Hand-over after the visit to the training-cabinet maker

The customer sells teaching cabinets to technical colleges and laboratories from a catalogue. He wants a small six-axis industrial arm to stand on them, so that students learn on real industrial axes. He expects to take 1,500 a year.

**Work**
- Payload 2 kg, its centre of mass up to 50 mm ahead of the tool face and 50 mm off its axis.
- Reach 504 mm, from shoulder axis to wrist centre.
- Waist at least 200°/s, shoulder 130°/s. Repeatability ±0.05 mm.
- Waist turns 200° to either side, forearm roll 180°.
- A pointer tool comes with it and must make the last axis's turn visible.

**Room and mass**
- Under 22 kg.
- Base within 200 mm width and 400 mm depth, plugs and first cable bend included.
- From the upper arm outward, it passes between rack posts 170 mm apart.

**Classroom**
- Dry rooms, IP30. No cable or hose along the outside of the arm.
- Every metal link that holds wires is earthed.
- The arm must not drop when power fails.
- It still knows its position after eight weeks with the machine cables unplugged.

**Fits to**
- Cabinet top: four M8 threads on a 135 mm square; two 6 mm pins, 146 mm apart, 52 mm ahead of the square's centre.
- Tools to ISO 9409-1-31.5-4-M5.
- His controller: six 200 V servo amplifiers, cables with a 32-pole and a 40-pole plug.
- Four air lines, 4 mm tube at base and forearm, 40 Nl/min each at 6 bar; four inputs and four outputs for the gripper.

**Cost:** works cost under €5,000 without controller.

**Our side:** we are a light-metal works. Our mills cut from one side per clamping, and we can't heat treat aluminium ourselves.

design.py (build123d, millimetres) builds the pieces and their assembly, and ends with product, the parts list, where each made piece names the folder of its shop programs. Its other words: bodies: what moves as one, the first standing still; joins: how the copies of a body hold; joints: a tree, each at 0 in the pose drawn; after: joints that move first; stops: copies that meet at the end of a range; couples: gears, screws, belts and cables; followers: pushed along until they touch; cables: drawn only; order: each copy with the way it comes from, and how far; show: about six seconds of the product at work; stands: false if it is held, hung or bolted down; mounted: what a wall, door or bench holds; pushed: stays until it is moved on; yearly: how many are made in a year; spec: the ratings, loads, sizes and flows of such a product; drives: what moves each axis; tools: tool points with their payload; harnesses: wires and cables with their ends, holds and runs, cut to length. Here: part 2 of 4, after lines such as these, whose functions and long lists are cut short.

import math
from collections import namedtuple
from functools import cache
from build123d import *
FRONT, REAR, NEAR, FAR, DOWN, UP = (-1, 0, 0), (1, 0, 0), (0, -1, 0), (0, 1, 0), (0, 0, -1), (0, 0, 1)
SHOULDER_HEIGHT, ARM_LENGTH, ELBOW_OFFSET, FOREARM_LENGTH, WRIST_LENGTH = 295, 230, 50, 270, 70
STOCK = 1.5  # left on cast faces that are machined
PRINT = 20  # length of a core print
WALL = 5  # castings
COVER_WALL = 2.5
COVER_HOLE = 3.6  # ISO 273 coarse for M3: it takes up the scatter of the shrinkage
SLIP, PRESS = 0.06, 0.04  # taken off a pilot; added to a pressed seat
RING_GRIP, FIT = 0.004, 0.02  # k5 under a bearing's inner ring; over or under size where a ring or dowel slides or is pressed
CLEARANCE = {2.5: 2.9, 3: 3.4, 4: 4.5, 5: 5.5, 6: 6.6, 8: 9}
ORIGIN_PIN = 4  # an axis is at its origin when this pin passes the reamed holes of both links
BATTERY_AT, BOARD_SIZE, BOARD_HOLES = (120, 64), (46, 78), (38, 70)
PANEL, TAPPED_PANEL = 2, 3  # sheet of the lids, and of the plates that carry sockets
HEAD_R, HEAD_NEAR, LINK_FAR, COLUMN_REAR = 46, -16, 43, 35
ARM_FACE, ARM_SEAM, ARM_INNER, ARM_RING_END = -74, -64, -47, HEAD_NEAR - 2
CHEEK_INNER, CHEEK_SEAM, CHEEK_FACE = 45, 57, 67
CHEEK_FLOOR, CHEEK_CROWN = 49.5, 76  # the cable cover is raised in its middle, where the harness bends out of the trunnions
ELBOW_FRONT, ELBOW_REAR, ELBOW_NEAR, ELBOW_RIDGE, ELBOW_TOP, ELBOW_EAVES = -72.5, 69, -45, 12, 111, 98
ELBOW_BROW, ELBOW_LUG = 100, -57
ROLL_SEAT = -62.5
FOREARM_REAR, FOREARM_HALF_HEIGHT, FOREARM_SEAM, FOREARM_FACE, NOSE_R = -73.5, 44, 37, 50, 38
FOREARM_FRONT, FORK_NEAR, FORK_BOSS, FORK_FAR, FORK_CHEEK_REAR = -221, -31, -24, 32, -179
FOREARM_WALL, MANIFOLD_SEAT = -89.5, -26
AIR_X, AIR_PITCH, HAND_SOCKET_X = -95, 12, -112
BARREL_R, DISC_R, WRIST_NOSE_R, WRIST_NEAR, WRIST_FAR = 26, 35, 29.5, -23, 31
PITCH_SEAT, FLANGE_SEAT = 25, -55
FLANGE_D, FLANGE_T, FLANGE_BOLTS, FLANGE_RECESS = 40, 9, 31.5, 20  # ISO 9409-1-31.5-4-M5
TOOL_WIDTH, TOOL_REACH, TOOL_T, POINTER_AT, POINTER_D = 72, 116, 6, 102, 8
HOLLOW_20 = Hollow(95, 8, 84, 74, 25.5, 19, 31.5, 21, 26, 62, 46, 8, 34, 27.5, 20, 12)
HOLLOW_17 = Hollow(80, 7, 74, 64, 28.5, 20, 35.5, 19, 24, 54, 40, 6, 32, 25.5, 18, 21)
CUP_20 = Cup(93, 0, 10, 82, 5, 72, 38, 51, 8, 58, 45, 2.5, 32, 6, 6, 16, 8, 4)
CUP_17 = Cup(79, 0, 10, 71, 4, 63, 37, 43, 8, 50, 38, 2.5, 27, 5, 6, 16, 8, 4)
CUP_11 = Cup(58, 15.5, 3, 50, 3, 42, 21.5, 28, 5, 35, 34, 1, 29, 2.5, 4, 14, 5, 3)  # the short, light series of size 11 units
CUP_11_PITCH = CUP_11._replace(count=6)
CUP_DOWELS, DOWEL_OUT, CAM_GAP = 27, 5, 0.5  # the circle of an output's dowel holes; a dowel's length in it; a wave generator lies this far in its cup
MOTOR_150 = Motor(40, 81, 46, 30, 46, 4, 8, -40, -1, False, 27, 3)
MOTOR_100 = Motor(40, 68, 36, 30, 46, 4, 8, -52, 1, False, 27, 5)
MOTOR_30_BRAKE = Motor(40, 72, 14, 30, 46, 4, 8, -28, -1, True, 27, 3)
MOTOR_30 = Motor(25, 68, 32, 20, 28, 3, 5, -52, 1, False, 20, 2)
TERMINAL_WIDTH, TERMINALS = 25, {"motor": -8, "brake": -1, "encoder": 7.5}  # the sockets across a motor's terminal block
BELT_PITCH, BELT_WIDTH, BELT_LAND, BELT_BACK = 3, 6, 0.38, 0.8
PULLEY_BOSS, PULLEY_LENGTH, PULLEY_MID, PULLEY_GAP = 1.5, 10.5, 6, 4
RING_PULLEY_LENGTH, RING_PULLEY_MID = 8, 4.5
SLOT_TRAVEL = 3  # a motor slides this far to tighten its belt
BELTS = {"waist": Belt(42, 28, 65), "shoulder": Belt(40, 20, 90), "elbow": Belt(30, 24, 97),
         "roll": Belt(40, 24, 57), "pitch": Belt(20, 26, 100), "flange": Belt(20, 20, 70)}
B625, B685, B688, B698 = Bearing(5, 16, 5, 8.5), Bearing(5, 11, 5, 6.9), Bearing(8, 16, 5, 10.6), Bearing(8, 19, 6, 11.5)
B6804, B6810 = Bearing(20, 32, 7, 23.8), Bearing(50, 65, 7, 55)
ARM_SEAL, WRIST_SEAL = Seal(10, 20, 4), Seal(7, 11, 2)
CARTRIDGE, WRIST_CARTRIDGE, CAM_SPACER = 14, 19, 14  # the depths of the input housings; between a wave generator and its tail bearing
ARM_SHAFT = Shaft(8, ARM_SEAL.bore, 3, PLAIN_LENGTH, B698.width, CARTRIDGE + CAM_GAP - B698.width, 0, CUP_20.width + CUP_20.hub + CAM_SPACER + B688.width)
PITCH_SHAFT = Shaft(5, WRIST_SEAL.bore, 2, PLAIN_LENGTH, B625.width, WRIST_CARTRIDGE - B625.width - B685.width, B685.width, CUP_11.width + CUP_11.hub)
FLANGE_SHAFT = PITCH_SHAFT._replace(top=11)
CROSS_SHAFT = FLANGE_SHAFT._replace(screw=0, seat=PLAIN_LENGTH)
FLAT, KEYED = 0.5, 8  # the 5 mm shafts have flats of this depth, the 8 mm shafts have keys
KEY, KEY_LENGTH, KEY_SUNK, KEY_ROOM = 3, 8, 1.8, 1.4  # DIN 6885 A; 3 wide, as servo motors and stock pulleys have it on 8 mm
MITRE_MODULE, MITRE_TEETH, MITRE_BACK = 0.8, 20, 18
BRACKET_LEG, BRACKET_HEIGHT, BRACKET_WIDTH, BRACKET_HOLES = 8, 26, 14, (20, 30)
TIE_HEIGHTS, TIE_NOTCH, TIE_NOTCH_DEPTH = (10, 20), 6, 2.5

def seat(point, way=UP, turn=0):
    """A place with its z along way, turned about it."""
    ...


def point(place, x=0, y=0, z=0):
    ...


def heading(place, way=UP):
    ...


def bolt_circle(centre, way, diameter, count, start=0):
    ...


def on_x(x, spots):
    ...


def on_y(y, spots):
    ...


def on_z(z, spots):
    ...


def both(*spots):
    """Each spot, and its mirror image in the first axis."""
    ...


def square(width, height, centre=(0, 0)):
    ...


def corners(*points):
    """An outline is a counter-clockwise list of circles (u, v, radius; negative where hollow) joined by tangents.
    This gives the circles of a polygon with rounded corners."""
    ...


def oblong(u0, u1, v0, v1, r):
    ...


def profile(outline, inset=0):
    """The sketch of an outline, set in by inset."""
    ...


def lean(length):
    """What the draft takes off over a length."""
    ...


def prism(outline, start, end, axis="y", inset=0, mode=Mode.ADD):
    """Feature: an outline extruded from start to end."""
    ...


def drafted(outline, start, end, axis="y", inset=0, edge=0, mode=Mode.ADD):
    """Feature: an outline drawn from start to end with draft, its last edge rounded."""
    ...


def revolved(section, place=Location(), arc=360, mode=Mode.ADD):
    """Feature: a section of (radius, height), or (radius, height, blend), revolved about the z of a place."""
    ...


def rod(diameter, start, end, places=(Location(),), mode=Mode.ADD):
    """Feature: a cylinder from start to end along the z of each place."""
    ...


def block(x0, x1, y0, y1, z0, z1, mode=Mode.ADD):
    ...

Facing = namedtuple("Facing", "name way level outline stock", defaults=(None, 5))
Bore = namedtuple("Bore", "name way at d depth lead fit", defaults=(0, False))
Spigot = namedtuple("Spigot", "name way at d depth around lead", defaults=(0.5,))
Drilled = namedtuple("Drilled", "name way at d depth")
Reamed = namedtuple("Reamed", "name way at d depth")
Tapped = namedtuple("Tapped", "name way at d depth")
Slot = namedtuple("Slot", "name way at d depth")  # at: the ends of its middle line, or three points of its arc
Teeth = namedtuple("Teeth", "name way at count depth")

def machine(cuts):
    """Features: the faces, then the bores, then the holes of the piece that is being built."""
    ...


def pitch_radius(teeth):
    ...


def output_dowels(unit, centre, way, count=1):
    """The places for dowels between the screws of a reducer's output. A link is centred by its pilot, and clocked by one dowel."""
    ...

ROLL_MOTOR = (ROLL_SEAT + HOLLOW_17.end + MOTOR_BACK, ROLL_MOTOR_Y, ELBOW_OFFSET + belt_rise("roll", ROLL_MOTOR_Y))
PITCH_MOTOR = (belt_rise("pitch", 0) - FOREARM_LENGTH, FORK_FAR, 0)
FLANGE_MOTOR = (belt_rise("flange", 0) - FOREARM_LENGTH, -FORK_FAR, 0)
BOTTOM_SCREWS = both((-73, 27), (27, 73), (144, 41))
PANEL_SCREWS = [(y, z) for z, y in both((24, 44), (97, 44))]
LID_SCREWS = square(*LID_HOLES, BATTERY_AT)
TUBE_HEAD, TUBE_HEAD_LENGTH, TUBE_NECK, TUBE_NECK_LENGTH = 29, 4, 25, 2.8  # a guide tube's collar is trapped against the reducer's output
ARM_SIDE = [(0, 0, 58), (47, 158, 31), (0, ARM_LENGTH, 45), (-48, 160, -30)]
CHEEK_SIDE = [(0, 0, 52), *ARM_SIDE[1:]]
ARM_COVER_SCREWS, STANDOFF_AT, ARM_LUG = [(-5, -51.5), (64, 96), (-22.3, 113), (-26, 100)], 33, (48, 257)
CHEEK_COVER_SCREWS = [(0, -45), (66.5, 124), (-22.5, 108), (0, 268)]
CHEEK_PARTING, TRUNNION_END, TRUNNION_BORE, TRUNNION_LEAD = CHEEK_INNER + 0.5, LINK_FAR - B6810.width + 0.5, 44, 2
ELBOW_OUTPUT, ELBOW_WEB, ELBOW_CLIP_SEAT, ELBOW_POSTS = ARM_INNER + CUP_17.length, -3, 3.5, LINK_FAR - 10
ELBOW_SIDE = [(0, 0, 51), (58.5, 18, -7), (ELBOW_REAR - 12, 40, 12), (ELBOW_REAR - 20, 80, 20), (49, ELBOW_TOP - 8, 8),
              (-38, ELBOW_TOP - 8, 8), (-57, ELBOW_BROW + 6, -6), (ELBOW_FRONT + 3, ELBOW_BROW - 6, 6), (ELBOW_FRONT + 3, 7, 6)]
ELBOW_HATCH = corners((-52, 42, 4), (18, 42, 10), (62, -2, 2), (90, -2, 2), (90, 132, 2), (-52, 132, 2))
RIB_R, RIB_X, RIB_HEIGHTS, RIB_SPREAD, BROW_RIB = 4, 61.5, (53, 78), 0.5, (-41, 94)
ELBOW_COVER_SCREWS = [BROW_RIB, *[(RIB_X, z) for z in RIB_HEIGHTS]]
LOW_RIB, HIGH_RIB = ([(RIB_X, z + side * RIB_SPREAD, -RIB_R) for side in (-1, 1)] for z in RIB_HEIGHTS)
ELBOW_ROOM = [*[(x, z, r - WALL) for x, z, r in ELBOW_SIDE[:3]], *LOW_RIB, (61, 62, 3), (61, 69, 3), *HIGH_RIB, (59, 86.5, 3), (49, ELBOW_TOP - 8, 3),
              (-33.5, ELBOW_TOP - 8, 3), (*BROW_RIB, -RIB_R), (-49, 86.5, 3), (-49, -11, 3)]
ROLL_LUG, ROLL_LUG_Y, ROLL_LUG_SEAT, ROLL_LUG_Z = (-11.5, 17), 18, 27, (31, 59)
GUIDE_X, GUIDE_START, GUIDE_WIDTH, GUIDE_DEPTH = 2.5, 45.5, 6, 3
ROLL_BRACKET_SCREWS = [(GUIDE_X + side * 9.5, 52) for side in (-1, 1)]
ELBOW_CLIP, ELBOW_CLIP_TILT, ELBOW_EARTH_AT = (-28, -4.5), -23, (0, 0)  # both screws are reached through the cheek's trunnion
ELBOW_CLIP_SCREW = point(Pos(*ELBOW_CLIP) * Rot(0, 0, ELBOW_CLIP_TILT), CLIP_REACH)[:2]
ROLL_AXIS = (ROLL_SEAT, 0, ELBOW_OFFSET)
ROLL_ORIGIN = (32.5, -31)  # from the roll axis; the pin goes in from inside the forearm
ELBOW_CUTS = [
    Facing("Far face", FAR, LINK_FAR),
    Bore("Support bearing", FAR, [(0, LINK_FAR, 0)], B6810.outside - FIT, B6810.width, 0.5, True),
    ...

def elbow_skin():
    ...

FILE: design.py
@cache
def elbow_core():
    # The room of the roll drive, with the ribs and bosses that stand in it
    with BuildPart() as core:
        prism(ELBOW_ROOM, ELBOW_NEAR + 4, LINK_FAR - 10)
        prism(corners((-42, -60, 3), (40, -60, 3), (40, ELBOW_TOP + 1.5, 3), (-42, ELBOW_EAVES - 3.5, 3)), -80, 80, "x", mode=Mode.INTERSECT)
        prism(oblong(ELBOW_OUTPUT - 2, ELBOW_WEB + 1, -60, 24, 3), -60, 60, "x", mode=Mode.SUBTRACT)  # web for the reducer's output
        revolved([(0, -30), (33.5, -30), (33.5, -10.5), (30.5, -10.5), (30.5, STOCK), (39, STOCK), (39, 10 + PRINT), (0, 10 + PRINT)], seat(ROLL_AXIS, FRONT))
        prism([(0, 0, 43)], ELBOW_NEAR - PRINT, ELBOW_NEAR + 6)
        prism([(0, 0, B6810.outside / 2 - 3)], 30, LINK_FAR + PRINT)
        prism(ELBOW_HATCH, ELBOW_RIDGE, LINK_FAR + PRINT)
        for rib in (LOW_RIB, HIGH_RIB, [(*BROW_RIB, -RIB_R), (ELBOW_LUG, BROW_RIB[1] - 1, -RIB_R)]):  # their heads stand out past the seam
            prism([(x, z, -r) for x, z, r in rib], ELBOW_RIDGE, ELBOW_POSTS, mode=Mode.SUBTRACT)
        prism(oblong(*ROLL_LUG, *ROLL_LUG_Z, 4), ROLL_LUG_Y, ROLL_LUG_SEAT + 1, mode=Mode.SUBTRACT)
        prism(oblong(*ROLL_LUG, ROLL_LUG_Z[0], 42, 4), ROLL_LUG_SEAT + 1, ELBOW_POSTS + 1, mode=Mode.SUBTRACT)
        for x, z in (ELBOW_CLIP_SCREW, ELBOW_EARTH_AT):
            prism([(x, z, 4)], ELBOW_WEB, ELBOW_CLIP_SEAT, mode=Mode.SUBTRACT)
    return core.part


def make_elbow():
    with BuildPart() as elbow:
        add(elbow_skin())
        add(elbow_core(), mode=Mode.SUBTRACT)
        machine(ELBOW_CUTS)
    return elbow.part


# ================================================================ forearm
def forearm_side(rear, corner=5):
    """Level top and bottom, which curve in to the round nose."""
    top, sweep = FOREARM_HALF_HEIGHT, 200
    return [(rear - corner, corner - top, corner), (rear - corner, top - corner, corner),
            (-205, top - sweep, sweep), (-FOREARM_LENGTH, 0, NOSE_R), (-205, sweep - top, sweep)]


ROLL_OUTPUT = ROLL_SEAT - HOLLOW_17.rise
FOREARM_BOX = corners((FOREARM_REAR + 3, -FOREARM_HALF_HEIGHT, 5), (FOREARM_REAR + 3, FOREARM_HALF_HEIGHT, 5),
                      (-203, FOREARM_HALF_HEIGHT, 4), (FOREARM_FRONT, 16, 8), (FOREARM_FRONT, -16, 8), (-203, -FOREARM_HALF_HEIGHT, 4))
FOREARM_COVER_SCREWS = both((-83, 37), (-236, 33))
FORK_SCREWS, FORK_DOWELS = both((-186, 31), (-202, 28)), both((-194, 36))
PITCH_MOTOR_SCREWS, FLANGE_MOTOR_SCREWS = both((PITCH_MOTOR[0], MOTOR_30_BRAKE.ears)), both((FLANGE_MOTOR[0], MOTOR_30.ears))
MANIFOLD_SCREWS, AIR_PORTS = both((AIR_X, 29)), [(k - 1.5) * AIR_PITCH for k in range(4)]
OUTPUT_PADS = [(-22, FOREARM_SEAM + 2, 14.5), (-5, 5, 24.5)]  # from y, to y, half height
DRIVER_HOLE, DRIVER_PLUG = 8, 4  # the output screws and their driver come in through the front wall
ROLL_SCREWS = [at[1:] for at in bolt_circle((0, 0, 0), REAR, HOLLOW_17.face_bolts, 6, -30)]
BROW_SCREW = Pos(-216.9, 24, 20.3) * Rot(0, -57, 0)
PITCH_ORIGIN = -21.5  # below the pitch axis
FOREARM_CUTS = [
    Facing("Near cover face", NEAR, -FOREARM_SEAM),
    Facing("Motor pad", NEAR, -FORK_FAR, oblong(FLANGE_MOTOR[0] - 16, FLANGE_MOTOR[0] + 23, -27, 27, 7.5), 4),
    Tapped("Near cover", NEAR, on_y(-FOREARM_SEAM, FOREARM_COVER_SCREWS), 3, 7.5),
    Tapped("Flange motor plate", NEAR, on_y(-FORK_FAR, FLANGE_MOTOR_SCREWS), 3, 10),
    Tapped("Manifold", NEAR, on_y(MANIFOLD_SEAT, MANIFOLD_SCREWS), 3, 7.5),
    Facing("Far cover face", FAR, FOREARM_SEAM),
    Facing("Seat of the fork cheek", FAR, FORK_FAR, oblong(-235, FORK_CHEEK_REAR, -56, 56, 9)),
    Facing("Motor pads", FAR, FORK_FAR, oblong(PITCH_MOTOR[0] - 12, PITCH_MOTOR[0] + 12, -37, 37, 9), 2),
    *[Facing("Seat of the output screws", FAR, low - 1, oblong(FOREARM_WALL - 16, FOREARM_WALL, -half - 7.5, half + 7.5, 7), 70) for low, _, half in OUTPUT_PADS],
    Bore("Support bearing", FAR, [(-FOREARM_LENGTH, FORK_BOSS, 0)], B6804.outside + FIT, B6804.width + 0.5, 0.5, True),
    Reamed("Pitch origin", FAR, [(-FOREARM_LENGTH, FORK_BOSS, PITCH_ORIGIN)], ORIGIN_PIN, 12.5),
    Tapped("Far cover", FAR, on_y(FOREARM_SEAM, FOREARM_COVER_SCREWS[:2]), 3, 7.5),
    Tapped("Cheek and pitch motor plate", FAR, on_y(FORK_FAR, FORK_SCREWS + PITCH_MOTOR_SCREWS), 4, 8.5),
    Reamed("Dowels", FAR, on_y(FORK_FAR, FORK_DOWELS), 4 - FIT, 6),
    Facing("Rear face", REAR, FOREARM_REAR),
    Bore("Room for the reducer", REAR, [(FOREARM_REAR, 0, 0)], HOLLOW_17.body + 2, FOREARM_REAR - ROLL_OUTPUT - 2, 0.5),
    Bore("Pilot of the output", REAR, [(ROLL_OUTPUT + 2, 0, 0)], HOLLOW_17.face, 2, 0.4, True),
    Bore("Guide tube", REAR, [(ROLL_OUTPUT, 0, 0)], TUBE_HEAD, TUBE_HEAD_LENGTH, 0.5, True),
    Bore("Neck of the guide tube", REAR, [(ROLL_OUTPUT - TUBE_HEAD_LENGTH, 0, 0)], TUBE_NECK, 5),
    Drilled("Output screws", REAR, on_x(ROLL_OUTPUT, ROLL_SCREWS), CLEARANCE[4], 8),
    Reamed("Output dowel", REAR, output_dowels(HOLLOW_17, (ROLL_OUTPUT, 0, 0), FRONT), 4 - FIT, 7),
    Reamed("Origin", REAR, on_x(FOREARM_REAR, [ROLL_ORIGIN]), ORIGIN_PIN, FOREARM_REAR - FOREARM_WALL),
    Drilled("Driver holes", FRONT, on_x(FOREARM_FRONT, ROLL_SCREWS), DRIVER_HOLE, 13),
    Tapped("Brow screw", tuple(heading(BROW_SCREW)), [point(BROW_SCREW)], 3, 6),
    Tapped("Earth", FAR, [(-83.5, FOREARM_SEAM, 24)], 4, 8.5),
    Bore("Seats of the option screws", UP, on_z(FOREARM_HALF_HEIGHT, both((-85, 14))), 8, 1.5),
    Tapped("Option threads", UP, on_z(FOREARM_HALF_HEIGHT - 1.5, both((-85, 14))), 4, 7.5),
]


@cache
def forearm_skin():
    rim = FOREARM_SEAM + STOCK
    with BuildPart() as skin:
        drafted(forearm_side(FOREARM_REAR + 3), FORK_NEAR, -rim)
        drafted(forearm_side(-160, 10), -rim, 3 - rim, inset=4.5, edge=1, mode=Mode.SUBTRACT)
        for x, z in FOREARM_COVER_SCREWS[2:]:
            drafted([(x, z, 5)], -FORK_FAR, -rim)
        drafted([(-FOREARM_LENGTH, 0, DISC_R)], FORK_NEAR, FORK_BOSS, edge=1)  # the wrist's nose swings round this boss
        drafted(FOREARM_BOX, FORK_NEAR, rim)
    return skin.part


@cache
def forearm_core():
    # The room of the wrist motors and the air manifold
    reach = FOREARM_SEAM + PRINT
    with BuildPart() as core:
        prism(FOREARM_BOX, -reach, reach, inset=WALL + 0.5)
        block(FOREARM_WALL + 1, 0, -reach, reach, -50, 50, Mode.SUBTRACT)
        for low, high, half in OUTPUT_PADS:
            block(FOREARM_WALL - 1, 0, low, high, -half, half, Mode.SUBTRACT)
        block(-230, FORK_CHEEK_REAR, -reach, FORK_BOSS - 2, -50, 50, Mode.SUBTRACT)  # the near cheek runs on as a web
        prism(oblong(FLANGE_MOTOR[0] - 15, FORK_CHEEK_REAR + 6, -14, 14, 3), -reach, 0)
        for side in (-1, 1):
            prism(oblong(-240, FORK_CHEEK_REAR, *sorted((side * 23, side * 50)), 4), 18, FORK_FAR + 1, mode=Mode.SUBTRACT)
        for x, z in PITCH_MOTOR_SCREWS:
            prism([(x, z, 5), (x, 2 * z, 5)], 20, FORK_FAR + 1, mode=Mode.SUBTRACT)
        for x, z in MANIFOLD_SCREWS:
            prism([(x, z, 5), (x + 10, 1.4 * z, 9)], MANIFOLD_SEAT, MANIFOLD_SEAT + 11, mode=Mode.SUBTRACT)
        rod(DRIVER_HOLE + 5, 0, 10.5, [seat((FOREARM_FRONT, y, z), REAR) for y, z in ROLL_SCREWS if not y], Mode.SUBTRACT)  # where the wall slants
        rod(TUBE_NECK - 2 * STOCK, ROLL_OUTPUT - 12, ROLL_OUTPUT + 5, [seat((0, 0, 0), REAR)])
        rod(HOLLOW_17.body - 2, ROLL_OUTPUT + 3.5, FOREARM_REAR + PRINT, [seat((0, 0, 0), REAR)])
        prism([(-FOREARM_LENGTH, 0, B6804.outside / 2 - 2)], -reach, FORK_BOSS + PRINT)
    return core.part


def make_forearm():
    with BuildPart() as forearm:
        add(forearm_skin())
        add(forearm_core(), mode=Mode.SUBTRACT)
        machine(FOREARM_CUTS)
    return forearm.part


FAR_INSET, NEAR_INSET = lean(FOREARM_SEAM - FORK_NEAR), lean(FOREARM_SEAM + FORK_NEAR)
FORK_CHEEK_T, HUB_TURN, HUB_D = FOREARM_SEAM - FORK_FAR, 22.5, 20
FORK_CHEEK_CUTS = [
    Bore("Pilot of the pitch hub", UP, [(-FOREARM_LENGTH, 0, FORK_CHEEK_T)], HUB_D, FORK_CHEEK_T + 0.5, 0.3, True),
    Drilled("Output screws", UP, bolt_circle((-FOREARM_LENGTH, 0, FORK_CHEEK_T), UP, CUP_11.face_bolts, CUP_11_PITCH.count), CLEARANCE[2.5], 5.5),
    Bore("Screw heads", UP, bolt_circle((-FOREARM_LENGTH, 0, FORK_CHEEK_T), UP, CUP_11.face_bolts, CUP_11_PITCH.count), 5, 2.5),
    Drilled("Screws into the forearm", UP, on_z(FORK_CHEEK_T, FORK_SCREWS), CLEARANCE[4], 5.5),
    Reamed("Dowels", UP, on_z(FORK_CHEEK_T, FORK_DOWELS), 4 + FIT, 5.5),
    Tapped("Cover", UP, on_z(FORK_CHEEK_T, FOREARM_COVER_SCREWS[2:]), 3, 6),
]


def fork_cheek_blank():
    with BuildPart() as blank:
        prism(forearm_side(FORK_CHEEK_REAR + FAR_INSET - 0.6, 3), 0, FORK_CHEEK_T, "z", inset=FAR_INSET)
        prism(oblong(FLANGE_MOTOR[0] - 16, FORK_CHEEK_REAR + 8, -22, 22, 4), 0, FORK_CHEEK_T, "z", mode=Mode.SUBTRACT)  # clears the flange motor
    return blank.part


def make_fork_cheek():
    with BuildPart() as cheek:
        add(fork_cheek_blank())
        machine(FORK_CHEEK_CUTS)
    return cheek.part


# ================================================================ wrist
GREASE_PLUGS = {UP: (0, 3, BARREL_R - 1), DOWN: (0, 3, 1 - BARREL_R)}  # the lower one lets the old grease out
SLEEVE_SEAT = -31
MARK_D, MARK_DEPTH = 1.5, 0.3  # the dots on the wrist's nose and the flange's rim line up at the flange's origin
WRIST_CUTS = [
    Facing("Far face", FAR, WRIST_FAR),
    Bore("Room for the reducer's flange", FAR, [(0, WRIST_FAR, 0)], CUP_11.flange + 1, WRIST_FAR - PITCH_SEAT, 0.5),
    Bore("Pitch reducer seat", FAR, [(0, PITCH_SEAT, 0)], CUP_11.body, CUP_11.start + 0.5, 0.5, True),
    Bore("Sleeve of the cross shaft", FAR, [(0, PITCH_SEAT - CUP_11.start, 0)], B6804.bore, 35, 0, True),
    Tapped("Pitch reducer", FAR, bolt_circle((0, PITCH_SEAT, 0), FAR, CUP_11.bolts, 6), 3, 8),
    Bore("Near face", NEAR, [(0, WRIST_NEAR - 5, 0)], 60, 5),
    Reamed("Origin", NEAR, [(0, WRIST_NEAR, PITCH_ORIGIN)], ORIGIN_PIN, 6),
    Facing("Nose face", FRONT, FLANGE_SEAT),
    Bore("Flange reducer seat", FRONT, [(FLANGE_SEAT, 0, 0)], CUP_11.body, CUP_11.start + 0.5, 0.5, True),
    Bore("Room for the sleeve's collar", FRONT, [(FLANGE_SEAT + CUP_11.start, 0, 0)], 25, SLEEVE_SEAT - FLANGE_SEAT - CUP_11.start),
    Bore("Sleeve of the flange shaft", FRONT, [(SLEEVE_SEAT, 0, 0)], B6804.bore, 28, 0.3, True),
    Tapped("Flange reducer", FRONT, bolt_circle((FLANGE_SEAT, 0, 0), FRONT, CUP_11.bolts, 6), 3, 8),
    *[cut for way, at in GREASE_PLUGS.items() for cut in (
        Bore("Seat of the grease plug", way, [point(seat(at, way), z=2)], 8, 2),
        Tapped("Grease plug", way, [at], 4, 7.5),
        Drilled("Grease way", way, [at], 3.3, 17))],
    Drilled("Origin mark", UP, [(FLANGE_SEAT + 3, 0, WRIST_NOSE_R)], MARK_D, MARK_DEPTH),
]


@cache
def wrist_skin():
    with BuildPart() as skin:
        revolved([(0, WRIST_NEAR - 3), (BARREL_R, WRIST_NEAR - 1), (BARREL_R, 15, 12), (DISC_R, 22, 2),
                  (DISC_R, WRIST_FAR + 1), (0, WRIST_FAR + 4)], seat((0, 0, 0), FAR))
        revolved([(0, 10), (21, 10), (21, 34), (WRIST_NOSE_R, 40.3, 2), (WRIST_NOSE_R, 1 - FLANGE_SEAT),
                  (0, 3.5 - FLANGE_SEAT)], seat((0, 0, 0), FRONT))
        for side in (-1, 1):
            drafted(oblong(-48, 0, -22, 22, 13), 0, side * 24, "z", edge=12)  # neck
    return skin.part


@cache
def wrist_core():
    # The crossing bores of the two reducers
    r = CUP_11.body / 2 - 2
    with BuildPart() as core:
        revolved([(0, WRIST_NEAR - PRINT), (8, WRIST_NEAR - PRINT), (8, 11), (r, 11), (r, PITCH_SEAT + 2), (27.5, PITCH_SEAT + 2),
                  (27.5, WRIST_FAR + PRINT), (0, WRIST_FAR + PRINT)], seat((0, 0, 0), FAR))
        revolved([(0, 0), (7.5, 0), (7.5, 33), (10.5, 33), (10.5, 41), (r, 41), (r, PRINT - FLANGE_SEAT), (0, PRINT - FLANGE_SEAT)], seat((0, 0, 0), FRONT))
    return core.part


def make_wrist():
    with BuildPart() as wrist:
        add(wrist_skin())
        add(wrist_core(), mode=Mode.SUBTRACT)
        machine(WRIST_CUTS)
    return wrist.part


# ================================================================ moulded covers
Cover = namedtuple("Cover", "outline inset seam face screws boss windows crown", defaults=(None,))
COVER_SINK = 3.2  # the screw heads lie flush
CROWN_INSET, CROWN_EDGE = 14, 6
HAND_WINDOWS = [(oblong(AIR_X - 6, AIR_X + 6, -23.8, 23.8, 4), 8.4), (oblong(HAND_SOCKET_X - 5.2, HAND_SOCKET_X + 5.2, -12.2, 12.2, 1.5), COVER_WALL)]
BELT_COVER = Cover(ARM_SIDE, lean(ARM_SEAM - ARM_INNER), ARM_SEAM, ARM_FACE, [*ARM_COVER_SCREWS, (0, ARM_LENGTH + STANDOFF_AT)], ARM_SEAM, [])
CABLE_COVER = Cover(CHEEK_SIDE, lean(CHEEK_SEAM - CHEEK_PARTING), CHEEK_SEAM, CHEEK_FACE, CHEEK_COVER_SCREWS, CHEEK_SEAM, [], CHEEK_CROWN)
ELBOW_COVER = Cover(ELBOW_SIDE, 0, ELBOW_RIDGE + 0.8, LINK_FAR, ELBOW_COVER_SCREWS, ELBOW_POSTS, [])
NEAR_COVER = Cover(forearm_side(FOREARM_REAR + NEAR_INSET), NEAR_INSET, -FOREARM_SEAM, -FOREARM_FACE, FOREARM_COVER_SCREWS, -FOREARM_SEAM, HAND_WINDOWS)
FAR_COVER = Cover(forearm_side(FOREARM_REAR + FAR_INSET, 6.5), FAR_INSET, FOREARM_SEAM, FOREARM_FACE, FOREARM_COVER_SCREWS, FOREARM_SEAM, [])


def crown(builder, cover, wall, blend):
    """Feature: the raised middle of a cover, or of the room that lies a wall further in, blended at its foot."""
    foot = cover.face - wall
    drafted(cover.outline, foot, cover.crown - wall, inset=CROWN_INSET + wall, edge=CROWN_EDGE - wall)
    [brim] = builder.faces().filter_by_position(Axis.Y, foot - 0.01, foot + 0.01)
    fillet(brim.inner_wires()[0].edges(), blend)


def cover_room(cover):
    out = math.copysign(1, cover.face - cover.seam)
    with BuildPart() as room:
        drafted(cover.outline, cover.seam - out, cover.face - out * COVER_WALL, inset=cover.inset + COVER_WALL, edge=1)
        if cover.crown:
            crown(room, cover, COVER_WALL, 4)
        for x, z in cover.screws:
            drafted([(x, z, 4.9)], cover.face, cover.boss, mode=Mode.SUBTRACT)
        for window, depth in cover.windows[:1]:  # a well round the air fittings keeps probes out
            drafted(window, cover.face, cover.face - out * depth, inset=-1.8, mode=Mode.SUBTRACT)
    return room.part


def cover_openings(cover):
    out, depth = math.copysign(1, cover.face - cover.seam), abs(cover.face - cover.boss)
    with BuildPart() as openings:
        for x, z in cover.screws:
            revolved([(0, 1), (3.2, 1), (3.1, -COVER_SINK), (COVER_HOLE / 2 + 0.15, -COVER_SINK), (COVER_HOLE / 2, -depth), (0, -depth)],
                     seat((x, cover.face, z), (0, out, 0)))
        for window, depth in cover.windows:
            drafted(window, cover.face + out, cover.face - out * depth)
    return openings.part


def moulded_cover(cover):
    with BuildPart() as shell:
        drafted(cover.outline, cover.seam, cover.face, inset=cover.inset, edge=3)
        if cover.crown:
            crown(shell, cover, 0, 1.5)
        add(cover_room(cover), mode=Mode.SUBTRACT)
        add(cover_openings(cover), mode=Mode.SUBTRACT)
    return shell.part


def make_belt_cover():
    return moulded_cover(BELT_COVER)


def make_cable_cover():
    return moulded_cover(CABLE_COVER)


def make_near_forearm_cover():
    return moulded_cover(NEAR_COVER)


def make_far_forearm_cover():
    return moulded_cover(FAR_COVER)


def make_elbow_cover():
    with BuildPart() as cover:
        add(moulded_cover(ELBOW_COVER))
        drafted(ELBOW_HATCH, ELBOW_RIDGE, LINK_FAR + 1, inset=0.8, mode=Mode.INTERSECT)
    return cover.part


# ================================================================ tool
FLANGE_THREADS = bolt_circle((0, 0, FLANGE_T), UP, FLANGE_BOLTS, 4, 45)
TOOL_FLANGE = [(0, -2), ((CUP_11.bore - SLIP) / 2 - 0.4, -2), ((CUP_11.bore - SLIP) / 2, -1.6), ((CUP_11.bore - SLIP) / 2, 0),
               (FLANGE_D / 2 - 0.4, 0), (FLANGE_D / 2, 0.4), (FLANGE_D / 2, FLANGE_T - 0.4), (FLANGE_D / 2 - 0.4, FLANGE_T),
               (FLANGE_RECESS / 2 + 0.4, FLANGE_T), (FLANGE_RECESS / 2, FLANGE_T - 0.4), (FLANGE_RECESS / 2, FLANGE_T - 6), (0, FLANGE_T - 6)]
TOOL_FLANGE_CUTS = [
    Tapped("Tool threads", UP, FLANGE_THREADS, 5, FLANGE_T + 1.6),
    Reamed("Tool dowel", UP, [(FLANGE_BOLTS / 2, 0, FLANGE_T)], 5, FLANGE_T + 0.5),
    Bore("Screw heads", UP, bolt_circle((0, 0, FLANGE_T), UP, CUP_11.face_bolts, 4, HUB_TURN), 4.8, 5),
    Drilled("Screws into the reducer", UP, bolt_circle((0, 0, FLANGE_T - 5), UP, CUP_11.face_bolts, 4, HUB_TURN), CLEARANCE[2.5], 4.5),
    Drilled("Origin mark", REAR, [(FLANGE_D / 2, 0, FLANGE_T / 2)], MARK_D, MARK_DEPTH),
]


def make_tool_flange():
    with BuildPart() as flange:
        revolved(TOOL_FLANGE)
        machine(TOOL_FLANGE_CUTS)
    return flange.part


SPIGOT_SHANK, SPIGOT_LENGTH = 12, 4
TOOL_PLATE_CUTS = [
    Reamed("Spigot", UP, [(0, 0, TOOL_T)], SPIGOT_SHANK, TOOL_T + 0.5),
    Drilled("Screws into the flange", UP, bolt_circle((0, 0, TOOL_T), UP, FLANGE_BOLTS, 4, 45), CLEARANCE[5], TOOL_T + 0.5),
    Reamed("Dowel", UP, [(FLANGE_BOLTS / 2, 0, TOOL_T)], 5 - FIT, TOOL_T + 0.5),
    Reamed("Pointer", UP, [(POINTER_AT, 0, TOOL_T)], POINTER_D + 0.03, TOOL_T + 0.5),
    Tapped("Set screw", REAR, [(TOOL_REACH, 0, TOOL_T / 2)], 3, TOOL_REACH - POINTER_AT - 2),
]


def tool_plate_blank():
    with BuildPart() as blank:
        prism(oblong(-24, TOOL_REACH, -TOOL_WIDTH / 2, TOOL_WIDTH / 2, 3), 0, TOOL_T, "z")
        prism(oblong(28, 80, -24, 24, 4), 0, TOOL_T, "z", mode=Mode.SUBTRACT)
    return blank.part


def make_tool_plate():
    with BuildPart() as plate:
        add(tool_plate_blank())
        machine(TOOL_PLATE_CUTS)
    return plate.part


SPIGOT_R, SHANK_R = (FLANGE_RECESS - FIT) / 2, (SPIGOT_SHANK + PRESS) / 2  # 20 h7, for the recess of ISO 9409-1
TOOL_SPIGOT = [(0, -SPIGOT_LENGTH), (SPIGOT_R - 0.5, -SPIGOT_LENGTH), (SPIGOT_R, 0.5 - SPIGOT_LENGTH), (SPIGOT_R, 0),
               (SHANK_R, 0), (SHANK_R, TOOL_T - 0.6), (SHANK_R - 0.3, TOOL_T), (0, TOOL_T)]


def make_tool_spigot():
    with BuildPart() as spigot:
        revolved(TOOL_SPIGOT)
    return spigot.part


POINTER_R = POINTER_D / 2  # bright bar h9
POINTER = [(0, -32), (2, -32), (2.5, -31.5), (2.5, -24), (POINTER_R, -22), (POINTER_R, 42), (1, 62), (0, 62)]


def make_pointer():
    with BuildPart() as pointer:
        revolved(POINTER)
    return pointer.part


# ================================================================ turned drive pieces
# Shafts and their housings have z = 0 on the outer face of the first bearing; the pulley or gear lies above, but below the pitch hub.
# An arm shaft runs in its housing and in the reducer's output, on both sides of the wave generator.
CIRCLIP_D, CIRCLIP_GROOVE, CIRCLIP_LUG = 20, 1.1, 4.1  # DIN 472, 19 x 1
HOUSING_FACE, HOUSING_HUB = -7, 13


def input_housing_section(unit):
    r, bore, seal, back = (unit.flange - FIT) / 2, B698.outside / 2, ARM_SEAL.outside / 2, -B698.width
    return [(r - 0.5, -CARTRIDGE), (r, 0.5 - CARTRIDGE), (r, HOUSING_FACE - 0.5), (r - 0.5, HOUSING_FACE),
            (HOUSING_HUB, HOUSING_FACE), (HOUSING_HUB, 0.5), (HOUSING_HUB - 0.5, 1), (bore - 1, 1), (bore - 1, 0), (bore, 0),
            (bore, back), (CIRCLIP_D / 2, back), (CIRCLIP_D / 2, back - CIRCLIP_GROOVE), (bore, back - CIRCLIP_GROOVE),
            (bore, ARM_SEAL.width - CARTRIDGE), (seal, ARM_SEAL.width - CARTRIDGE), (seal, 0.4 - CARTRIDGE), (seal + 0.4, -CARTRIDGE)]


def input_housing_cuts(unit):
    through, port = CARTRIDGE + HOUSING_FACE + 2, unit.teeth / 2 - 1
    cuts = [Drilled("Screws", UP, bolt_circle((0, 0, HOUSING_FACE), UP, unit.bolts, 6), CLEARANCE[unit.screw], through),
            Tapped("Grease nipple", UP, [(-port, 0, HOUSING_FACE)], 6, through),
            Tapped("Grease outlet", UP, [(port, 0, HOUSING_FACE)], 4, through)]
    return cuts + [Tapped("Cover standoff", UP, [(0, STANDOFF_AT, HOUSING_FACE)], 3, through)] * (unit is CUP_17)


def turned(section, cuts=()):
    with BuildPart() as piece:
        revolved(section)
        machine(cuts)
    return piece.part


def make_shoulder_input_housing():
    return turned(input_housing_section(CUP_20), input_housing_cuts(CUP_20))


def make_elbow_input_housing():
    return turned(input_housing_section(CUP_17), input_housing_cuts(CUP_17))


END_PLAY, SEAT_CLOSES = 0.05, 0.015  # of a wrist shaft; a seat under a pressed band is bored this much over size


def wrist_bore(sealed=True, allowance=0):
    """The inside of a wrist housing: the small bearing at z = 0, a land, the seal, and the large bearing at the other end."""
    small, land, seal, large = (B685.outside + allowance) / 2, B685.outside / 2 - 1, WRIST_SEAL.outside / 2, B625.outside / 2
    floor, deep = B625.width + END_PLAY - WRIST_CARTRIDGE, WRIST_SEAL.width + 0.5
    pocket = [(land, floor + deep), (seal, floor + deep), (seal, floor)] if sealed else [(land, floor)]
    return [(small + 0.3, 0), (small, -0.3), (small, -B685.width), (land, -B685.width), *pocket,
            (large, floor), (large, 0.3 - WRIST_CARTRIDGE), (large + 0.3, -WRIST_CARTRIDGE)]


HUB_PILOT, HUB_R, HUB_RIM, HUB_FLANGE = (CUP_11.bore - FIT) / 2, (HUB_D - FIT) / 2, 17.5, FORK_CHEEK_T - WRIST_CARTRIDGE
HUB_FLANGE_T = FORK_FAR - PITCH_SEAT + CUP_11.start - CUP_11.length  # clamped between the reducer's output and the fork cheek
PITCH_HUB = [(HUB_R - 0.4, -WRIST_CARTRIDGE), (HUB_R, 0.4 - WRIST_CARTRIDGE), (HUB_R, HUB_FLANGE), (HUB_RIM, HUB_FLANGE), (HUB_RIM, HUB_FLANGE + HUB_FLANGE_T),
             (HUB_PILOT, HUB_FLANGE + HUB_FLANGE_T), (HUB_PILOT, -0.4), (HUB_PILOT - 0.4, 0), *wrist_bore()]
PITCH_HUB_CUTS = [Drilled("Output screws", DOWN, bolt_circle((0, 0, HUB_FLANGE), DOWN, CUP_11.face_bolts, CUP_11_PITCH.count), CLEARANCE[2.5], HUB_FLANGE_T + 0.5)]


def make_pitch_hub():
    return turned(PITCH_HUB, PITCH_HUB_CUTS)


SLEEVE_R, SLEEVE_FREE_R, SLEEVE_PRESS_R, SLEEVE_COLLAR_R = (B6804.bore + RING_GRIP) / 2, B6804.bore / 2 - 0.1, (B6804.bore + PRESS) / 2, 11.8
CROSS_COLLAR, FLANGE_COLLAR = MITRE_BACK + WRIST_NEAR, MITRE_BACK + SLEEVE_SEAT
FORK_JOURNAL = MITRE_BACK + FORK_BOSS
BEARING_SLEEVE = [(SLEEVE_FREE_R - 0.4, -WRIST_CARTRIDGE), (SLEEVE_FREE_R, 0.4 - WRIST_CARTRIDGE), (SLEEVE_FREE_R, FORK_JOURNAL - B6804.width - 0.5),
                  (SLEEVE_R, FORK_JOURNAL - B6804.width), (SLEEVE_R, FORK_JOURNAL), (SLEEVE_COLLAR_R, FORK_JOURNAL), (SLEEVE_COLLAR_R, CROSS_COLLAR),
                  (SLEEVE_PRESS_R, CROSS_COLLAR), (SLEEVE_PRESS_R, -0.5), (SLEEVE_PRESS_R - 0.3, 0), *wrist_bore(allowance=SEAT_CLOSES)]
FLANGE_SLEEVE = [(SLEEVE_COLLAR_R - 0.4, -WRIST_CARTRIDGE), (SLEEVE_COLLAR_R, 0.4 - WRIST_CARTRIDGE), (SLEEVE_COLLAR_R, FLANGE_COLLAR),
                 (SLEEVE_PRESS_R, FLANGE_COLLAR), (SLEEVE_PRESS_R, -7), (8, -B685.width), (8, -0.4), (7.6, 0), *wrist_bore(sealed=False)]  # pressed between its bearings


def make_bearing_sleeve():
    return turned(BEARING_SLEEVE)


def make_flange_sleeve():
    return turned(FLANGE_SLEEVE)


def shaft_levels(shaft):
    """The collar's two faces, the end of the second journal, and the end of what sits on the last seat."""
    lengths = (shaft.journal, shaft.collar, shaft.second, shaft.seat)
    return [-sum(lengths[:k + 1]) for k in range(len(lengths))]


def shaft_section(shaft):
    upper, lower, second, end = shaft_levels(shaft)
    r, journal, collar, end = (shaft.d - FIT / 2) / 2, (shaft.d + RING_GRIP) / 2, shaft.collar_d / 2, end + 0.3 * bool(shaft.screw)
    return [(0, end), (r - 0.3, end), (r, end + 0.3), (r, second), *[(journal, second), (journal, lower)] * bool(shaft.second),
            (collar - 0.2, lower), (collar, lower + 0.5), (collar, upper - 0.5), (collar - 0.2, upper),
            (journal, upper), (journal, 0), (r, 0), (r, shaft.top - 0.3), (r - 0.3, shaft.top), (0, shaft.top)]


def keyway(name, middle):
    return Slot(name, REAR, [(KEYED / 2 + 0.1, 0, middle + side * (KEY_LENGTH - KEY) / 2) for side in (-1, 1)], KEY, KEY_SUNK + 0.1)


PULLEY_KEY, CAM_KEY = 4.5, -CARTRIDGE - CAM_GAP - (CUP_20.width + CUP_20.hub) / 2


def shaft_cuts(shaft):
    level, second, end = shaft.d / 2 - FLAT, shaft_levels(shaft)[2], shaft_section(shaft)[0][1]
    if shaft.d == KEYED:
        cuts = [keyway("Pulley key", PULLEY_KEY), keyway("Wave generator key", CAM_KEY)]
    else:
        cuts = [Facing("Outer flat", REAR, level, oblong(-8, 8, 1, shaft.top + 4, 4.2), 1),
                Facing("Inner flat", REAR, level, oblong(-8, 8, end - 5, second, 4.2), 1)]
    return cuts + [Tapped("End screw", DOWN, [(0, 0, end)], shaft.screw, 2 * shaft.screw + 2)] * bool(shaft.screw)


def make_arm_input_shaft():
    return turned(shaft_section(ARM_SHAFT), shaft_cuts(ARM_SHAFT))

def make_pitch_shaft():
    return turned(shaft_section(PITCH_SHAFT), shaft_cuts(PITCH_SHAFT))


def make_flange_shaft():
    return turned(shaft_section(FLANGE_SHAFT), shaft_cuts(FLANGE_SHAFT))


def make_cross_shaft():
    return turned(shaft_section(CROSS_SHAFT), shaft_cuts(CROSS_SHAFT))


# A guide tube keeps the harness off a hollow reducer's spinning bore: drawn stainless tube, 0.5 clear of that bore, with a bell mouth at each end
TUBE_WALL, TUBE_PLAY, MOUTH_SOCKET, MOUTH_WALL, BELL_R = 0.5, 0.1, 6, 2, 2


def tube_end(unit):
    """The tube runs on past the pulley and its spinning screw heads; z = 0 on the reducer's output face."""
    return -unit.rise - unit.end - RING_PULLEY_LENGTH - unit.guard


def guide_tube(unit):
    with BuildPart() as tube:
        rod(unit.tube, tube_end(unit), TUBE_HEAD_LENGTH)
        Hole(unit.tube / 2 - TUBE_WALL)
    return tube.part


def bell_socket(unit, start, floor, lip):
    """The inside of a collar or mouth: the bell, a shoulder that hides the tube's cut end, and the tube's socket."""
    inner, socket = unit.tube / 2 - TUBE_WALL, (unit.tube + TUBE_PLAY) / 2
    return [(inner, lip, BELL_R), (inner, floor), (socket, floor), (socket, start + 0.3), (socket + 0.3, start)]


def collar_section(unit):
    head, neck, lip = (TUBE_HEAD + PRESS) / 2, TUBE_NECK / 2 - 0.2, TUBE_HEAD_LENGTH + TUBE_NECK_LENGTH
    return [(head, 0), (head, TUBE_HEAD_LENGTH - 0.5), (head - 0.5, TUBE_HEAD_LENGTH), (neck, TUBE_HEAD_LENGTH), (neck, lip - 0.3), (neck - 0.3, lip),
            *bell_socket(unit, 0, TUBE_HEAD_LENGTH, lip)]


def mouth_section(unit):
    """z = 0 on the tube's end."""
    outer, lip = unit.tube / 2 + MOUTH_WALL, BELL_R + 0.5
    return [(outer - 0.3, -MOUTH_SOCKET), (outer, 0.3 - MOUTH_SOCKET), (outer, lip - 0.3), (outer - 0.3, lip), *bell_socket(unit, -MOUTH_SOCKET, 0, lip)]


def make_waist_tube():
    return guide_tube(HOLLOW_20)


def make_waist_tube_collar():
    return turned(collar_section(HOLLOW_20))


def make_waist_tube_mouth():
    return turned(mouth_section(HOLLOW_20))


def make_roll_tube():
    return guide_tube(HOLLOW_17)


def make_roll_tube_collar():
    return turned(collar_section(HOLLOW_17))


def make_roll_tube_mouth():
    return turned(mouth_section(HOLLOW_17))


def ring_pulley_section(unit):
    """z = 0 on the end of the hollow input shaft."""
    bore, pilot = unit.bore / 2, unit.hub / 2
    return [(pilot + 5, -RING_PULLEY_LENGTH), (pilot + 5, 2.6), (pilot + 4.6, 3), (pilot + 0.4, 3), (pilot, 2.6), (pilot, 0), (bore, 0), (bore, -RING_PULLEY_LENGTH)]


def ring_pulley_cuts(unit, teeth):
    face, width = (0, 0, -RING_PULLEY_LENGTH), BELT_WIDTH + 1
    return [Drilled("Screws", DOWN, bolt_circle(face, DOWN, unit.hub_bolts, 6), CLEARANCE[3], RING_PULLEY_LENGTH + 0.5),
            Spigot("Rim", DOWN, [face], 2 * (pitch_radius(teeth) - BELT_LAND + 0.1), width, 56, 0.3),
            Teeth("Teeth", DOWN, [face], teeth, width)]


def make_waist_pulley():
    return turned(ring_pulley_section(HOLLOW_20), ring_pulley_cuts(HOLLOW_20, BELTS["waist"].driven))


def make_roll_pulley():
    return turned(ring_pulley_section(HOLLOW_17), ring_pulley_cuts(HOLLOW_17, BELTS["roll"].driven))


# ================================================================ roll motor bracket
# One piece of aluminium, drawn about the elbow's axis: it keeps the motor parallel to the roll axis while the belt is tightened, and leads its heat into the casting
ROLL_BAR, ROLL_FOOT_T, ROLL_FOOT_LOW, GUIDE_PLAY = 35, 8, 44, 0.03
ROLL_FACE, ROLL_HALF = ROLL_MOTOR[0] - MOTOR_100.plate, MOTOR_100.square / 2
ROLL_FOOT_TOP, TONGUE_TIP, TONGUE_HALF = ROLL_MOTOR[2] - ROLL_HALF - 0.4, ROLL_LUG_SEAT - GUIDE_DEPTH + 0.5, (GUIDE_WIDTH - GUIDE_PLAY) / 2
ROLL_BRACKET_CUTS = [
    Facing("Room for the pulley's screws", FRONT, ROLL_MOTOR[0] + 0.5, corners((-18, 32, 7), (17, 32, 7), (17, 59.5, 17), (-18, 80.5, 7)), MOTOR_100.plate + 1),
    Drilled("Motor screws", FRONT, bolt_circle((ROLL_FACE, *ROLL_MOTOR[1:]), FRONT, MOTOR_100.bolts, 2, 45), CLEARANCE[MOTOR_100.screw], MOTOR_100.plate + 0.5),
    Facing("Motor seat", REAR, ROLL_MOTOR[0], oblong(-14, 52, ROLL_FOOT_TOP, 110, 11), ROLL_BAR),
    *[Facing("Under the foot", REAR, ROLL_MOTOR[0], oblong(y - 24, y, 32, 74, 11), ROLL_BAR) for y in (12, TONGUE_TIP)],
    Facing("Seat of the washers", REAR, ROLL_MOTOR[0], oblong(ROLL_LUG_SEAT + ROLL_FOOT_T, 58, 32, 74, 11), ROLL_BAR),
    Bore("Pilot of the motor", REAR, [ROLL_MOTOR], MOTOR_100.pilot + SLIP, MOTOR_100.plate + 0.5, 0.3),
    Facing("Front sole", NEAR, ROLL_LUG_SEAT, oblong(ROLL_MOTOR[0], GUIDE_X - TONGUE_HALF, 37, 68, 5.5)),
    Facing("Rear sole", NEAR, ROLL_LUG_SEAT, oblong(GUIDE_X + TONGUE_HALF, 19, 37, 68, 5.5)),
    Facing("End of the tongue", NEAR, ROLL_LUG_SEAT, oblong(-8, 13, 35, GUIDE_START + SLOT_TRAVEL / 2, 5.5)),
    *[Slot("Tension slot", FAR, [(x, ROLL_LUG_SEAT + ROLL_FOOT_T, z + side * SLOT_TRAVEL / 2) for side in (-1, 1)], CLEARANCE[4], ROLL_FOOT_T + 0.5)
      for x, z in ROLL_BRACKET_SCREWS],
]


def roll_bracket_blank():
    _, y, z = ROLL_MOTOR
    with BuildPart() as blank:
        block(ROLL_FACE, ROLL_FACE + ROLL_BAR, y - ROLL_HALF, y + ROLL_HALF, ROLL_FOOT_LOW, z + ROLL_HALF)
    return blank.part


def make_roll_motor_bracket():
    with BuildPart() as bracket:
        add(roll_bracket_blank())
        machine(ROLL_BRACKET_CUTS)
    return bracket.part


# ================================================================ air manifold
MANIFOLD_FACE, MANIFOLD_HALF, AIR_INLET_Y = MANIFOLD_SEAT - 12, (5, 34), -30.5
MANIFOLD_CUTS = [
    Drilled("Screws", NEAR, on_y(MANIFOLD_FACE, MANIFOLD_SCREWS), CLEARANCE[3], 12.5),
    Tapped("Outlets", NEAR, [(AIR_X, MANIFOLD_FACE, z) for z in AIR_PORTS], 5, 4.3),
    Tapped("Inlets", FRONT, [(AIR_X - MANIFOLD_HALF[0], AIR_INLET_Y, z) for z in AIR_PORTS], 5, 4.5),
]


def make_air_manifold():
    with BuildPart() as manifold:
        block(AIR_X - MANIFOLD_HALF[0], AIR_X + MANIFOLD_HALF[0], MANIFOLD_FACE, MANIFOLD_SEAT, -MANIFOLD_HALF[1], MANIFOLD_HALF[1])
        machine(MANIFOLD_CUTS)
    return manifold.part


# ================================================================ sheet pieces
PILOT_PLAY, BRACKET_T = 0.3, 2
SOCKETS, SOCKET_BODY, SOCKET_SCREWS, PLUG_SCREWS = [(-21, 42), (21, 42)], (28, 32), [(-11, -21), (11, 21)], [(11, -22), (-11, 22)]
AIR_UNIONS, PANEL_EARTH_AT = [(y, 80) for y in (-30, -10, 10, 30)], (0, 70)
HAND_SOCKET_SCREWS, CLINCH_HOLE = both((HAND_SOCKET_X, 15.5)), 4.2


def motor_screws(motor):
    return [p[:2] for p in bolt_circle((0, 0, 0), UP, motor.bolts, 2, 45)]


def motor_plate(motor, screw):
    half, ear = motor.square / 2 + (motor is MOTOR_30), screw + 1.5
    with BuildPart() as plate:
        with BuildSketch() as outline:
            Rectangle(2 * half, 2 * half)
            Rectangle(2 * (motor.ears + ear), 2 * ear + SLOT_TRAVEL)
            fillet([v for v in outline.vertices() if abs(v.X) < motor.ears], screw - 1)
            fillet([v for v in outline.vertices() if abs(v.X) > motor.ears], ear)
            Circle(motor.pilot / 2 + PILOT_PLAY, mode=Mode.SUBTRACT)
            with Locations(*map(tuple, motor_screws(motor))):
                Circle(CLEARANCE[motor.screw] / 2, mode=Mode.SUBTRACT)
            with Locations((-motor.ears, 0), (motor.ears, 0)):  # the slots set the belt's tension
                SlotCenterToCenter(SLOT_TRAVEL, CLEARANCE[screw], rotation=90, mode=Mode.SUBTRACT)
        extrude(amount=motor.plate)
    return plate.part


def make_motor_plate():
    return motor_plate(MOTOR_150, 4)


def make_small_motor_plate():
    return motor_plate(MOTOR_30, 3)


def angle_section(foot, leg, t=BRACKET_T):
    """An angle, bent on a radius of its thickness: its heel at the origin, the foot along x, the leg along y."""
    with BuildSketch() as section:
        Polygon((0, 0), (foot, 0), (foot, t), (t, t), (t, leg), (0, leg), align=None)
        fillet(section.vertices().sort_by_distance((t, t))[0], t)
        fillet(section.vertices().sort_by_distance((0, 0))[0], 2 * t)
    return section.sketch


BRACKET_FOOT = 27


def tie_notches():
    """Each of a bracket's two cable ties lies in a pair of notches; y is the height on the leg."""
    with BuildSketch() as notches:
        with Locations(*[(side * BRACKET_WIDTH / 2, height) for side in (-1, 1) for height in TIE_HEIGHTS]):
            RectangleRounded(2 * TIE_NOTCH_DEPTH, TIE_NOTCH, 0.5)
    return notches.sketch


def make_cable_bracket():
    with BuildPart() as bracket:
        extrude(Plane.XZ * angle_section(BRACKET_FOOT, BRACKET_HEIGHT), amount=BRACKET_WIDTH / 2, both=True)
        extrude(Plane.YZ * tie_notches(), amount=BRACKET_T, mode=Mode.SUBTRACT)
        with Locations(*[(x - BRACKET_LEG, 0, BRACKET_T) for x in BRACKET_HOLES]):
            Hole(CLEARANCE[3] / 2)
    return bracket.part


def bracket_wings():
    """The foot of the forearm's cable bracket lies under two of the output screws."""
    holes = [(y - BRACKET_LEG, z) for y, z in ROLL_SCREWS[:2]]
    with BuildSketch() as wings:
        with Locations((holes[0][0] + 0.5, 0)):
            RectangleRounded(10, 29, 3)
        with Locations(*holes):
            Circle(CLEARANCE[4] / 2, mode=Mode.SUBTRACT)
    return wings.sketch


def make_forearm_cable_bracket():
    with BuildPart() as bracket:
        extrude(Plane.XZ * angle_section(BRACKET_LEG, BRACKET_HEIGHT), amount=BRACKET_WIDTH / 2, both=True)
        extrude(Plane.YZ * tie_notches(), amount=BRACKET_T, mode=Mode.SUBTRACT)
        extrude(bracket_wings(), amount=BRACKET_T)
    return bracket.part


def flat_plate(outline, screws, holes=(), windows=(), thickness=PANEL):
    with BuildPart() as plate:
        with BuildSketch():
            add(profile(outline))
            for spots, d in ((screws, CLEARANCE[3]), *holes):
                with Locations(*spots):
                    Circle(d / 2, mode=Mode.SUBTRACT)
            for window in windows:
                add(profile(window), mode=Mode.SUBTRACT)
        extrude(amount=thickness)
    return plate.part


def make_bottom_plate():
    return flat_plate(corners((-78, -35, 5), (-35, -78, 5), (35, -78, 5), (63, -50, 5), (153, -50, 5),
                              (153, 50, 5), (63, 50, 5), (35, 78, 5), (-35, 78, 5), (-78, 35, 5)), BOTTOM_SCREWS)


BATTERY_LID_CUTS = [Drilled("Board standoffs", UP, on_z(PANEL, square(*BOARD_HOLES, BATTERY_AT)), CLINCH_HOLE, PANEL + 1)]


def battery_lid_blank():
    return flat_plate(corners((90, 14, 4), (150, 14, 4), (150, 106, 4), (138, 114, 4), (90, 114, 4)), LID_SCREWS)


def make_battery_lid():
    with BuildPart() as lid:
        add(battery_lid_blank())
        machine(BATTERY_LID_CUTS)
    return lid.part


CONNECTOR_PLATE_CUTS = [Tapped("Sockets", UP, [(y + u, z + v, TAPPED_PANEL) for y, z in SOCKETS for u, v in SOCKET_SCREWS], 3, TAPPED_PANEL + 1)]


def connector_plate_blank():
    u, v = SOCKET_BODY[0] / 2 + 0.4, SOCKET_BODY[1] / 2 + 0.4
    return flat_plate(oblong(-49, 49, 8, 104, 4), PANEL_SCREWS, [(AIR_UNIONS, 8.5), ([PANEL_EARTH_AT], CLEARANCE[4])],
                      [oblong(y - u, y + u, z - v, z + v, 2) for y, z in SOCKETS], TAPPED_PANEL)


def make_connector_plate():
    with BuildPart() as plate:
        add(connector_plate_blank())
        machine(CONNECTOR_PLATE_CUTS)
    return plate.part


HAND_PLATE_CUTS = [Tapped("Hand socket", UP, on_z(TAPPED_PANEL, HAND_SOCKET_SCREWS), 2.5, TAPPED_PANEL + 1)]


def hand_plate_blank():
    return flat_plate(oblong(HAND_SOCKET_X - 6, AIR_X + 5, -33, 33, 3), MANIFOLD_SCREWS, [], [oblong(AIR_X - 5, AIR_X + 9, -23.5, 23.5, 3)], TAPPED_PANEL)


def make_hand_plate():
    with BuildPart() as plate:
        add(hand_plate_blank())
        machine(HAND_PLATE_CUTS)
    return plate.part


BOARD_T, CELL_ROWS, HOLDER_PEGS = 1.6, (-13, 5), [(6, 23.25), (-6, -23.25)]


def make_battery_board():
    with BuildPart() as board:
        with BuildSketch():
            Rectangle(*BOARD_SIZE)
            with Locations(*square(*BOARD_HOLES)):
                Circle(1.6, mode=Mode.SUBTRACT)
            with Locations(*[(row + x, y) for row in CELL_ROWS for x, y in HOLDER_PEGS]):
                Circle(1.3, mode=Mode.SUBTRACT)
        extrude(amount=BOARD_T)
    return board.part


# ================================================================ bought units
SHAFT_END = PULLEY_GAP + PULLEY_LENGTH


def rotor_section(motor, gap=0):
    """Shaft, magnet drum, brake disc and encoder disc; with a gap, the room that they turn in."""
    r, rear = motor.shaft / 2 + gap / 6, 4 - motor.length
    discs = [(0.3, rear + 3, rear + 4), *[(0.35, rear + 24, rear + 27)] * motor.brake, (0.225, -12 - motor.stack, -12)]
    steps = [p for size, low, high in discs for p in ((r, low - gap), (size * motor.square + gap, low - gap), (size * motor.square + gap, high + gap), (r, high + gap))]
    return [(0, rear - gap / 3), (r, rear - gap / 3), *steps, (r, SHAFT_END - 0.3), (r - 0.3, SHAFT_END), (0, SHAFT_END)]


def make_motor(motor):
    """z = 0 on the flange's face; the terminal block lies on the +x side."""
    half = motor.square / 2
    with BuildPart() as case:
        with BuildSketch() as frame:
            Rectangle(motor.square, motor.square)
            chamfer(frame.vertices(), motor.square / 16)
        extrude(amount=-0.2 * motor.square)
        with BuildSketch() as stator:
            Rectangle(motor.square, motor.square)
            chamfer(stator.vertices(), motor.square / 6)
        extrude(amount=16 - motor.length)
        revolved([(0, 16 - motor.length), (half - 1, 16 - motor.length), (half - 1, 2 - motor.length), (half - 3, -motor.length), (0, -motor.length)])  # encoder
        rod(motor.pilot, 0, min(motor.plate, 3) - 0.5)
        block(half - 4, half + 8, -TERMINAL_WIDTH / 2, TERMINAL_WIDTH / 2, motor.mouth, motor.mouth - 14 * motor.out)
        revolved(rotor_section(motor, 0.3), mode=Mode.SUBTRACT)
        rod(motor.screw, -0.2 * motor.square, 0, [Pos(*p) for p in bolt_circle((0, 0, 0), UP, motor.bolts, 4, 45)], Mode.SUBTRACT)
    return case.part


def make_rotor(motor):
    with BuildPart() as rotor:
        revolved(rotor_section(motor))
        if motor.shaft == KEYED:
            machine([keyway("Pulley key", PULLEY_GAP + PULLEY_KEY)])
        else:
            block(motor.shaft / 2 - FLAT, 5, -5, 5, PULLEY_GAP, SHAFT_END, Mode.SUBTRACT)
    return rotor.part


def make_hollow_housing(unit):
    body, race, shaft = (unit.body - SLIP) / 2, unit.face / 2 + 0.05, unit.shaft / 2 + 0.05
    with BuildPart() as housing:
        revolved([(shaft, -unit.depth), (body - 0.8, -unit.depth), (body, 0.8 - unit.depth), (body, 0), (unit.flange / 2, 0), (unit.flange / 2, unit.thick),
                  (body, unit.thick), (body, unit.rise - 3), (race, unit.rise - 3), (race, 2), (shaft, 2)])
        with PolarLocations(unit.bolts / 2, 12):
            Hole(CLEARANCE[3] / 2)
    return housing.part


def dowel_holes(unit, face):
    rod(4 + FIT / 2, -DOWEL_OUT - 1, 0, [Pos(*p) for p in output_dowels(unit, (0, 0, face), UP, count=2)], Mode.SUBTRACT)


def make_hollow_output(unit):
    face, shaft = (unit.face - SLIP) / 2, unit.shaft / 2 + 0.45
    with BuildPart() as output:
        revolved([(shaft, 2.1), (face, 2.1), (face, unit.rise - 0.4), (face - 0.4, unit.rise), (shaft, unit.rise)])
        rod(4, -7, 0, [Pos(*p) for p in bolt_circle((0, 0, unit.rise), UP, unit.face_bolts, unit.count, 180 / unit.count)], Mode.SUBTRACT)
        dowel_holes(unit, unit.rise)
    return output.part


def make_hollow_input(unit):
    bore, hub, neck = unit.bore / 2, (unit.hub - SLIP) / 2, -unit.depth - 0.4
    with BuildPart() as shaft:
        revolved([(bore, -unit.end), (hub, -unit.end), (hub, neck), (unit.shaft / 2, neck), (unit.shaft / 2, unit.rise - 1), (bore, unit.rise - 1)])
        rod(3, 0, 4.8, [Pos(*p) for p in bolt_circle((0, 0, -unit.end), UP, unit.hub_bolts, 6)], Mode.SUBTRACT)
    return shaft.part


ORING_CORD, ORING_GROOVE = 1.5, 1.15


def cup_floor(unit):
    return unit.length - 5 - 1.2 * unit.face_screw


def oring_radius(unit):
    return (unit.teeth + 7 + ORING_CORD) / 2


def make_cup_housing(unit):
    """Circular spline and outer race; z = 0 on the open end."""
    body, flange, teeth, race, top = (unit.body - FIT) / 2, unit.flange / 2 - 0.1, unit.teeth / 2, unit.race / 2 + 0.05, unit.length - unit.step
    with BuildPart() as housing:
        revolved([(teeth, 0), (body, 0), (body, top), (race, top), (race, cup_floor(unit) - 0.1),
                  (teeth + 1.5, cup_floor(unit) - 0.1), (teeth + 1.5, unit.width + 1), (teeth, unit.width + 1)])
        revolved([(body, unit.start), (flange, unit.start), (flange, unit.start + unit.thick), (body, unit.start + unit.thick)])
        with PolarLocations(unit.bolts / 2, 6):
            Hole(CLEARANCE[unit.screw] / 2)
        if not unit.start:
            r = oring_radius(unit)
            revolved([(r - 1, 0), (r + 1, 0), (r + 1, ORING_GROOVE), (r - 1, ORING_GROOVE)], mode=Mode.SUBTRACT)
    return housing.part


def make_cup_output(unit):
    """Flexspline and output flange."""
    cup, floor, face, top = unit.teeth / 2 - 0.05, cup_floor(unit), (unit.face - SLIP) / 2, unit.length - unit.step
    with BuildPart() as output:
        revolved([(unit.bore / 2, floor), (cup - 0.5, floor), (cup - 0.5, 0.5), (cup, 0.5), (cup, floor), (unit.race / 2, floor),
                  (unit.race / 2, top), (face, top), (face, unit.length), (unit.bore / 2, unit.length)])
        holes = [Pos(*p) for p in bolt_circle((0, 0, unit.length), UP, unit.face_bolts, unit.count)]
        rod(unit.face_screw, -3 - unit.face_screw, 0, holes, Mode.SUBTRACT)
        if unit.shaft == KEYED:
            dowel_holes(unit, unit.length)
    return output.part


def hub_keyway(length):
    block(0, KEYED / 2 + KEY_ROOM, -KEY / 2, KEY / 2, 0, length, Mode.SUBTRACT)
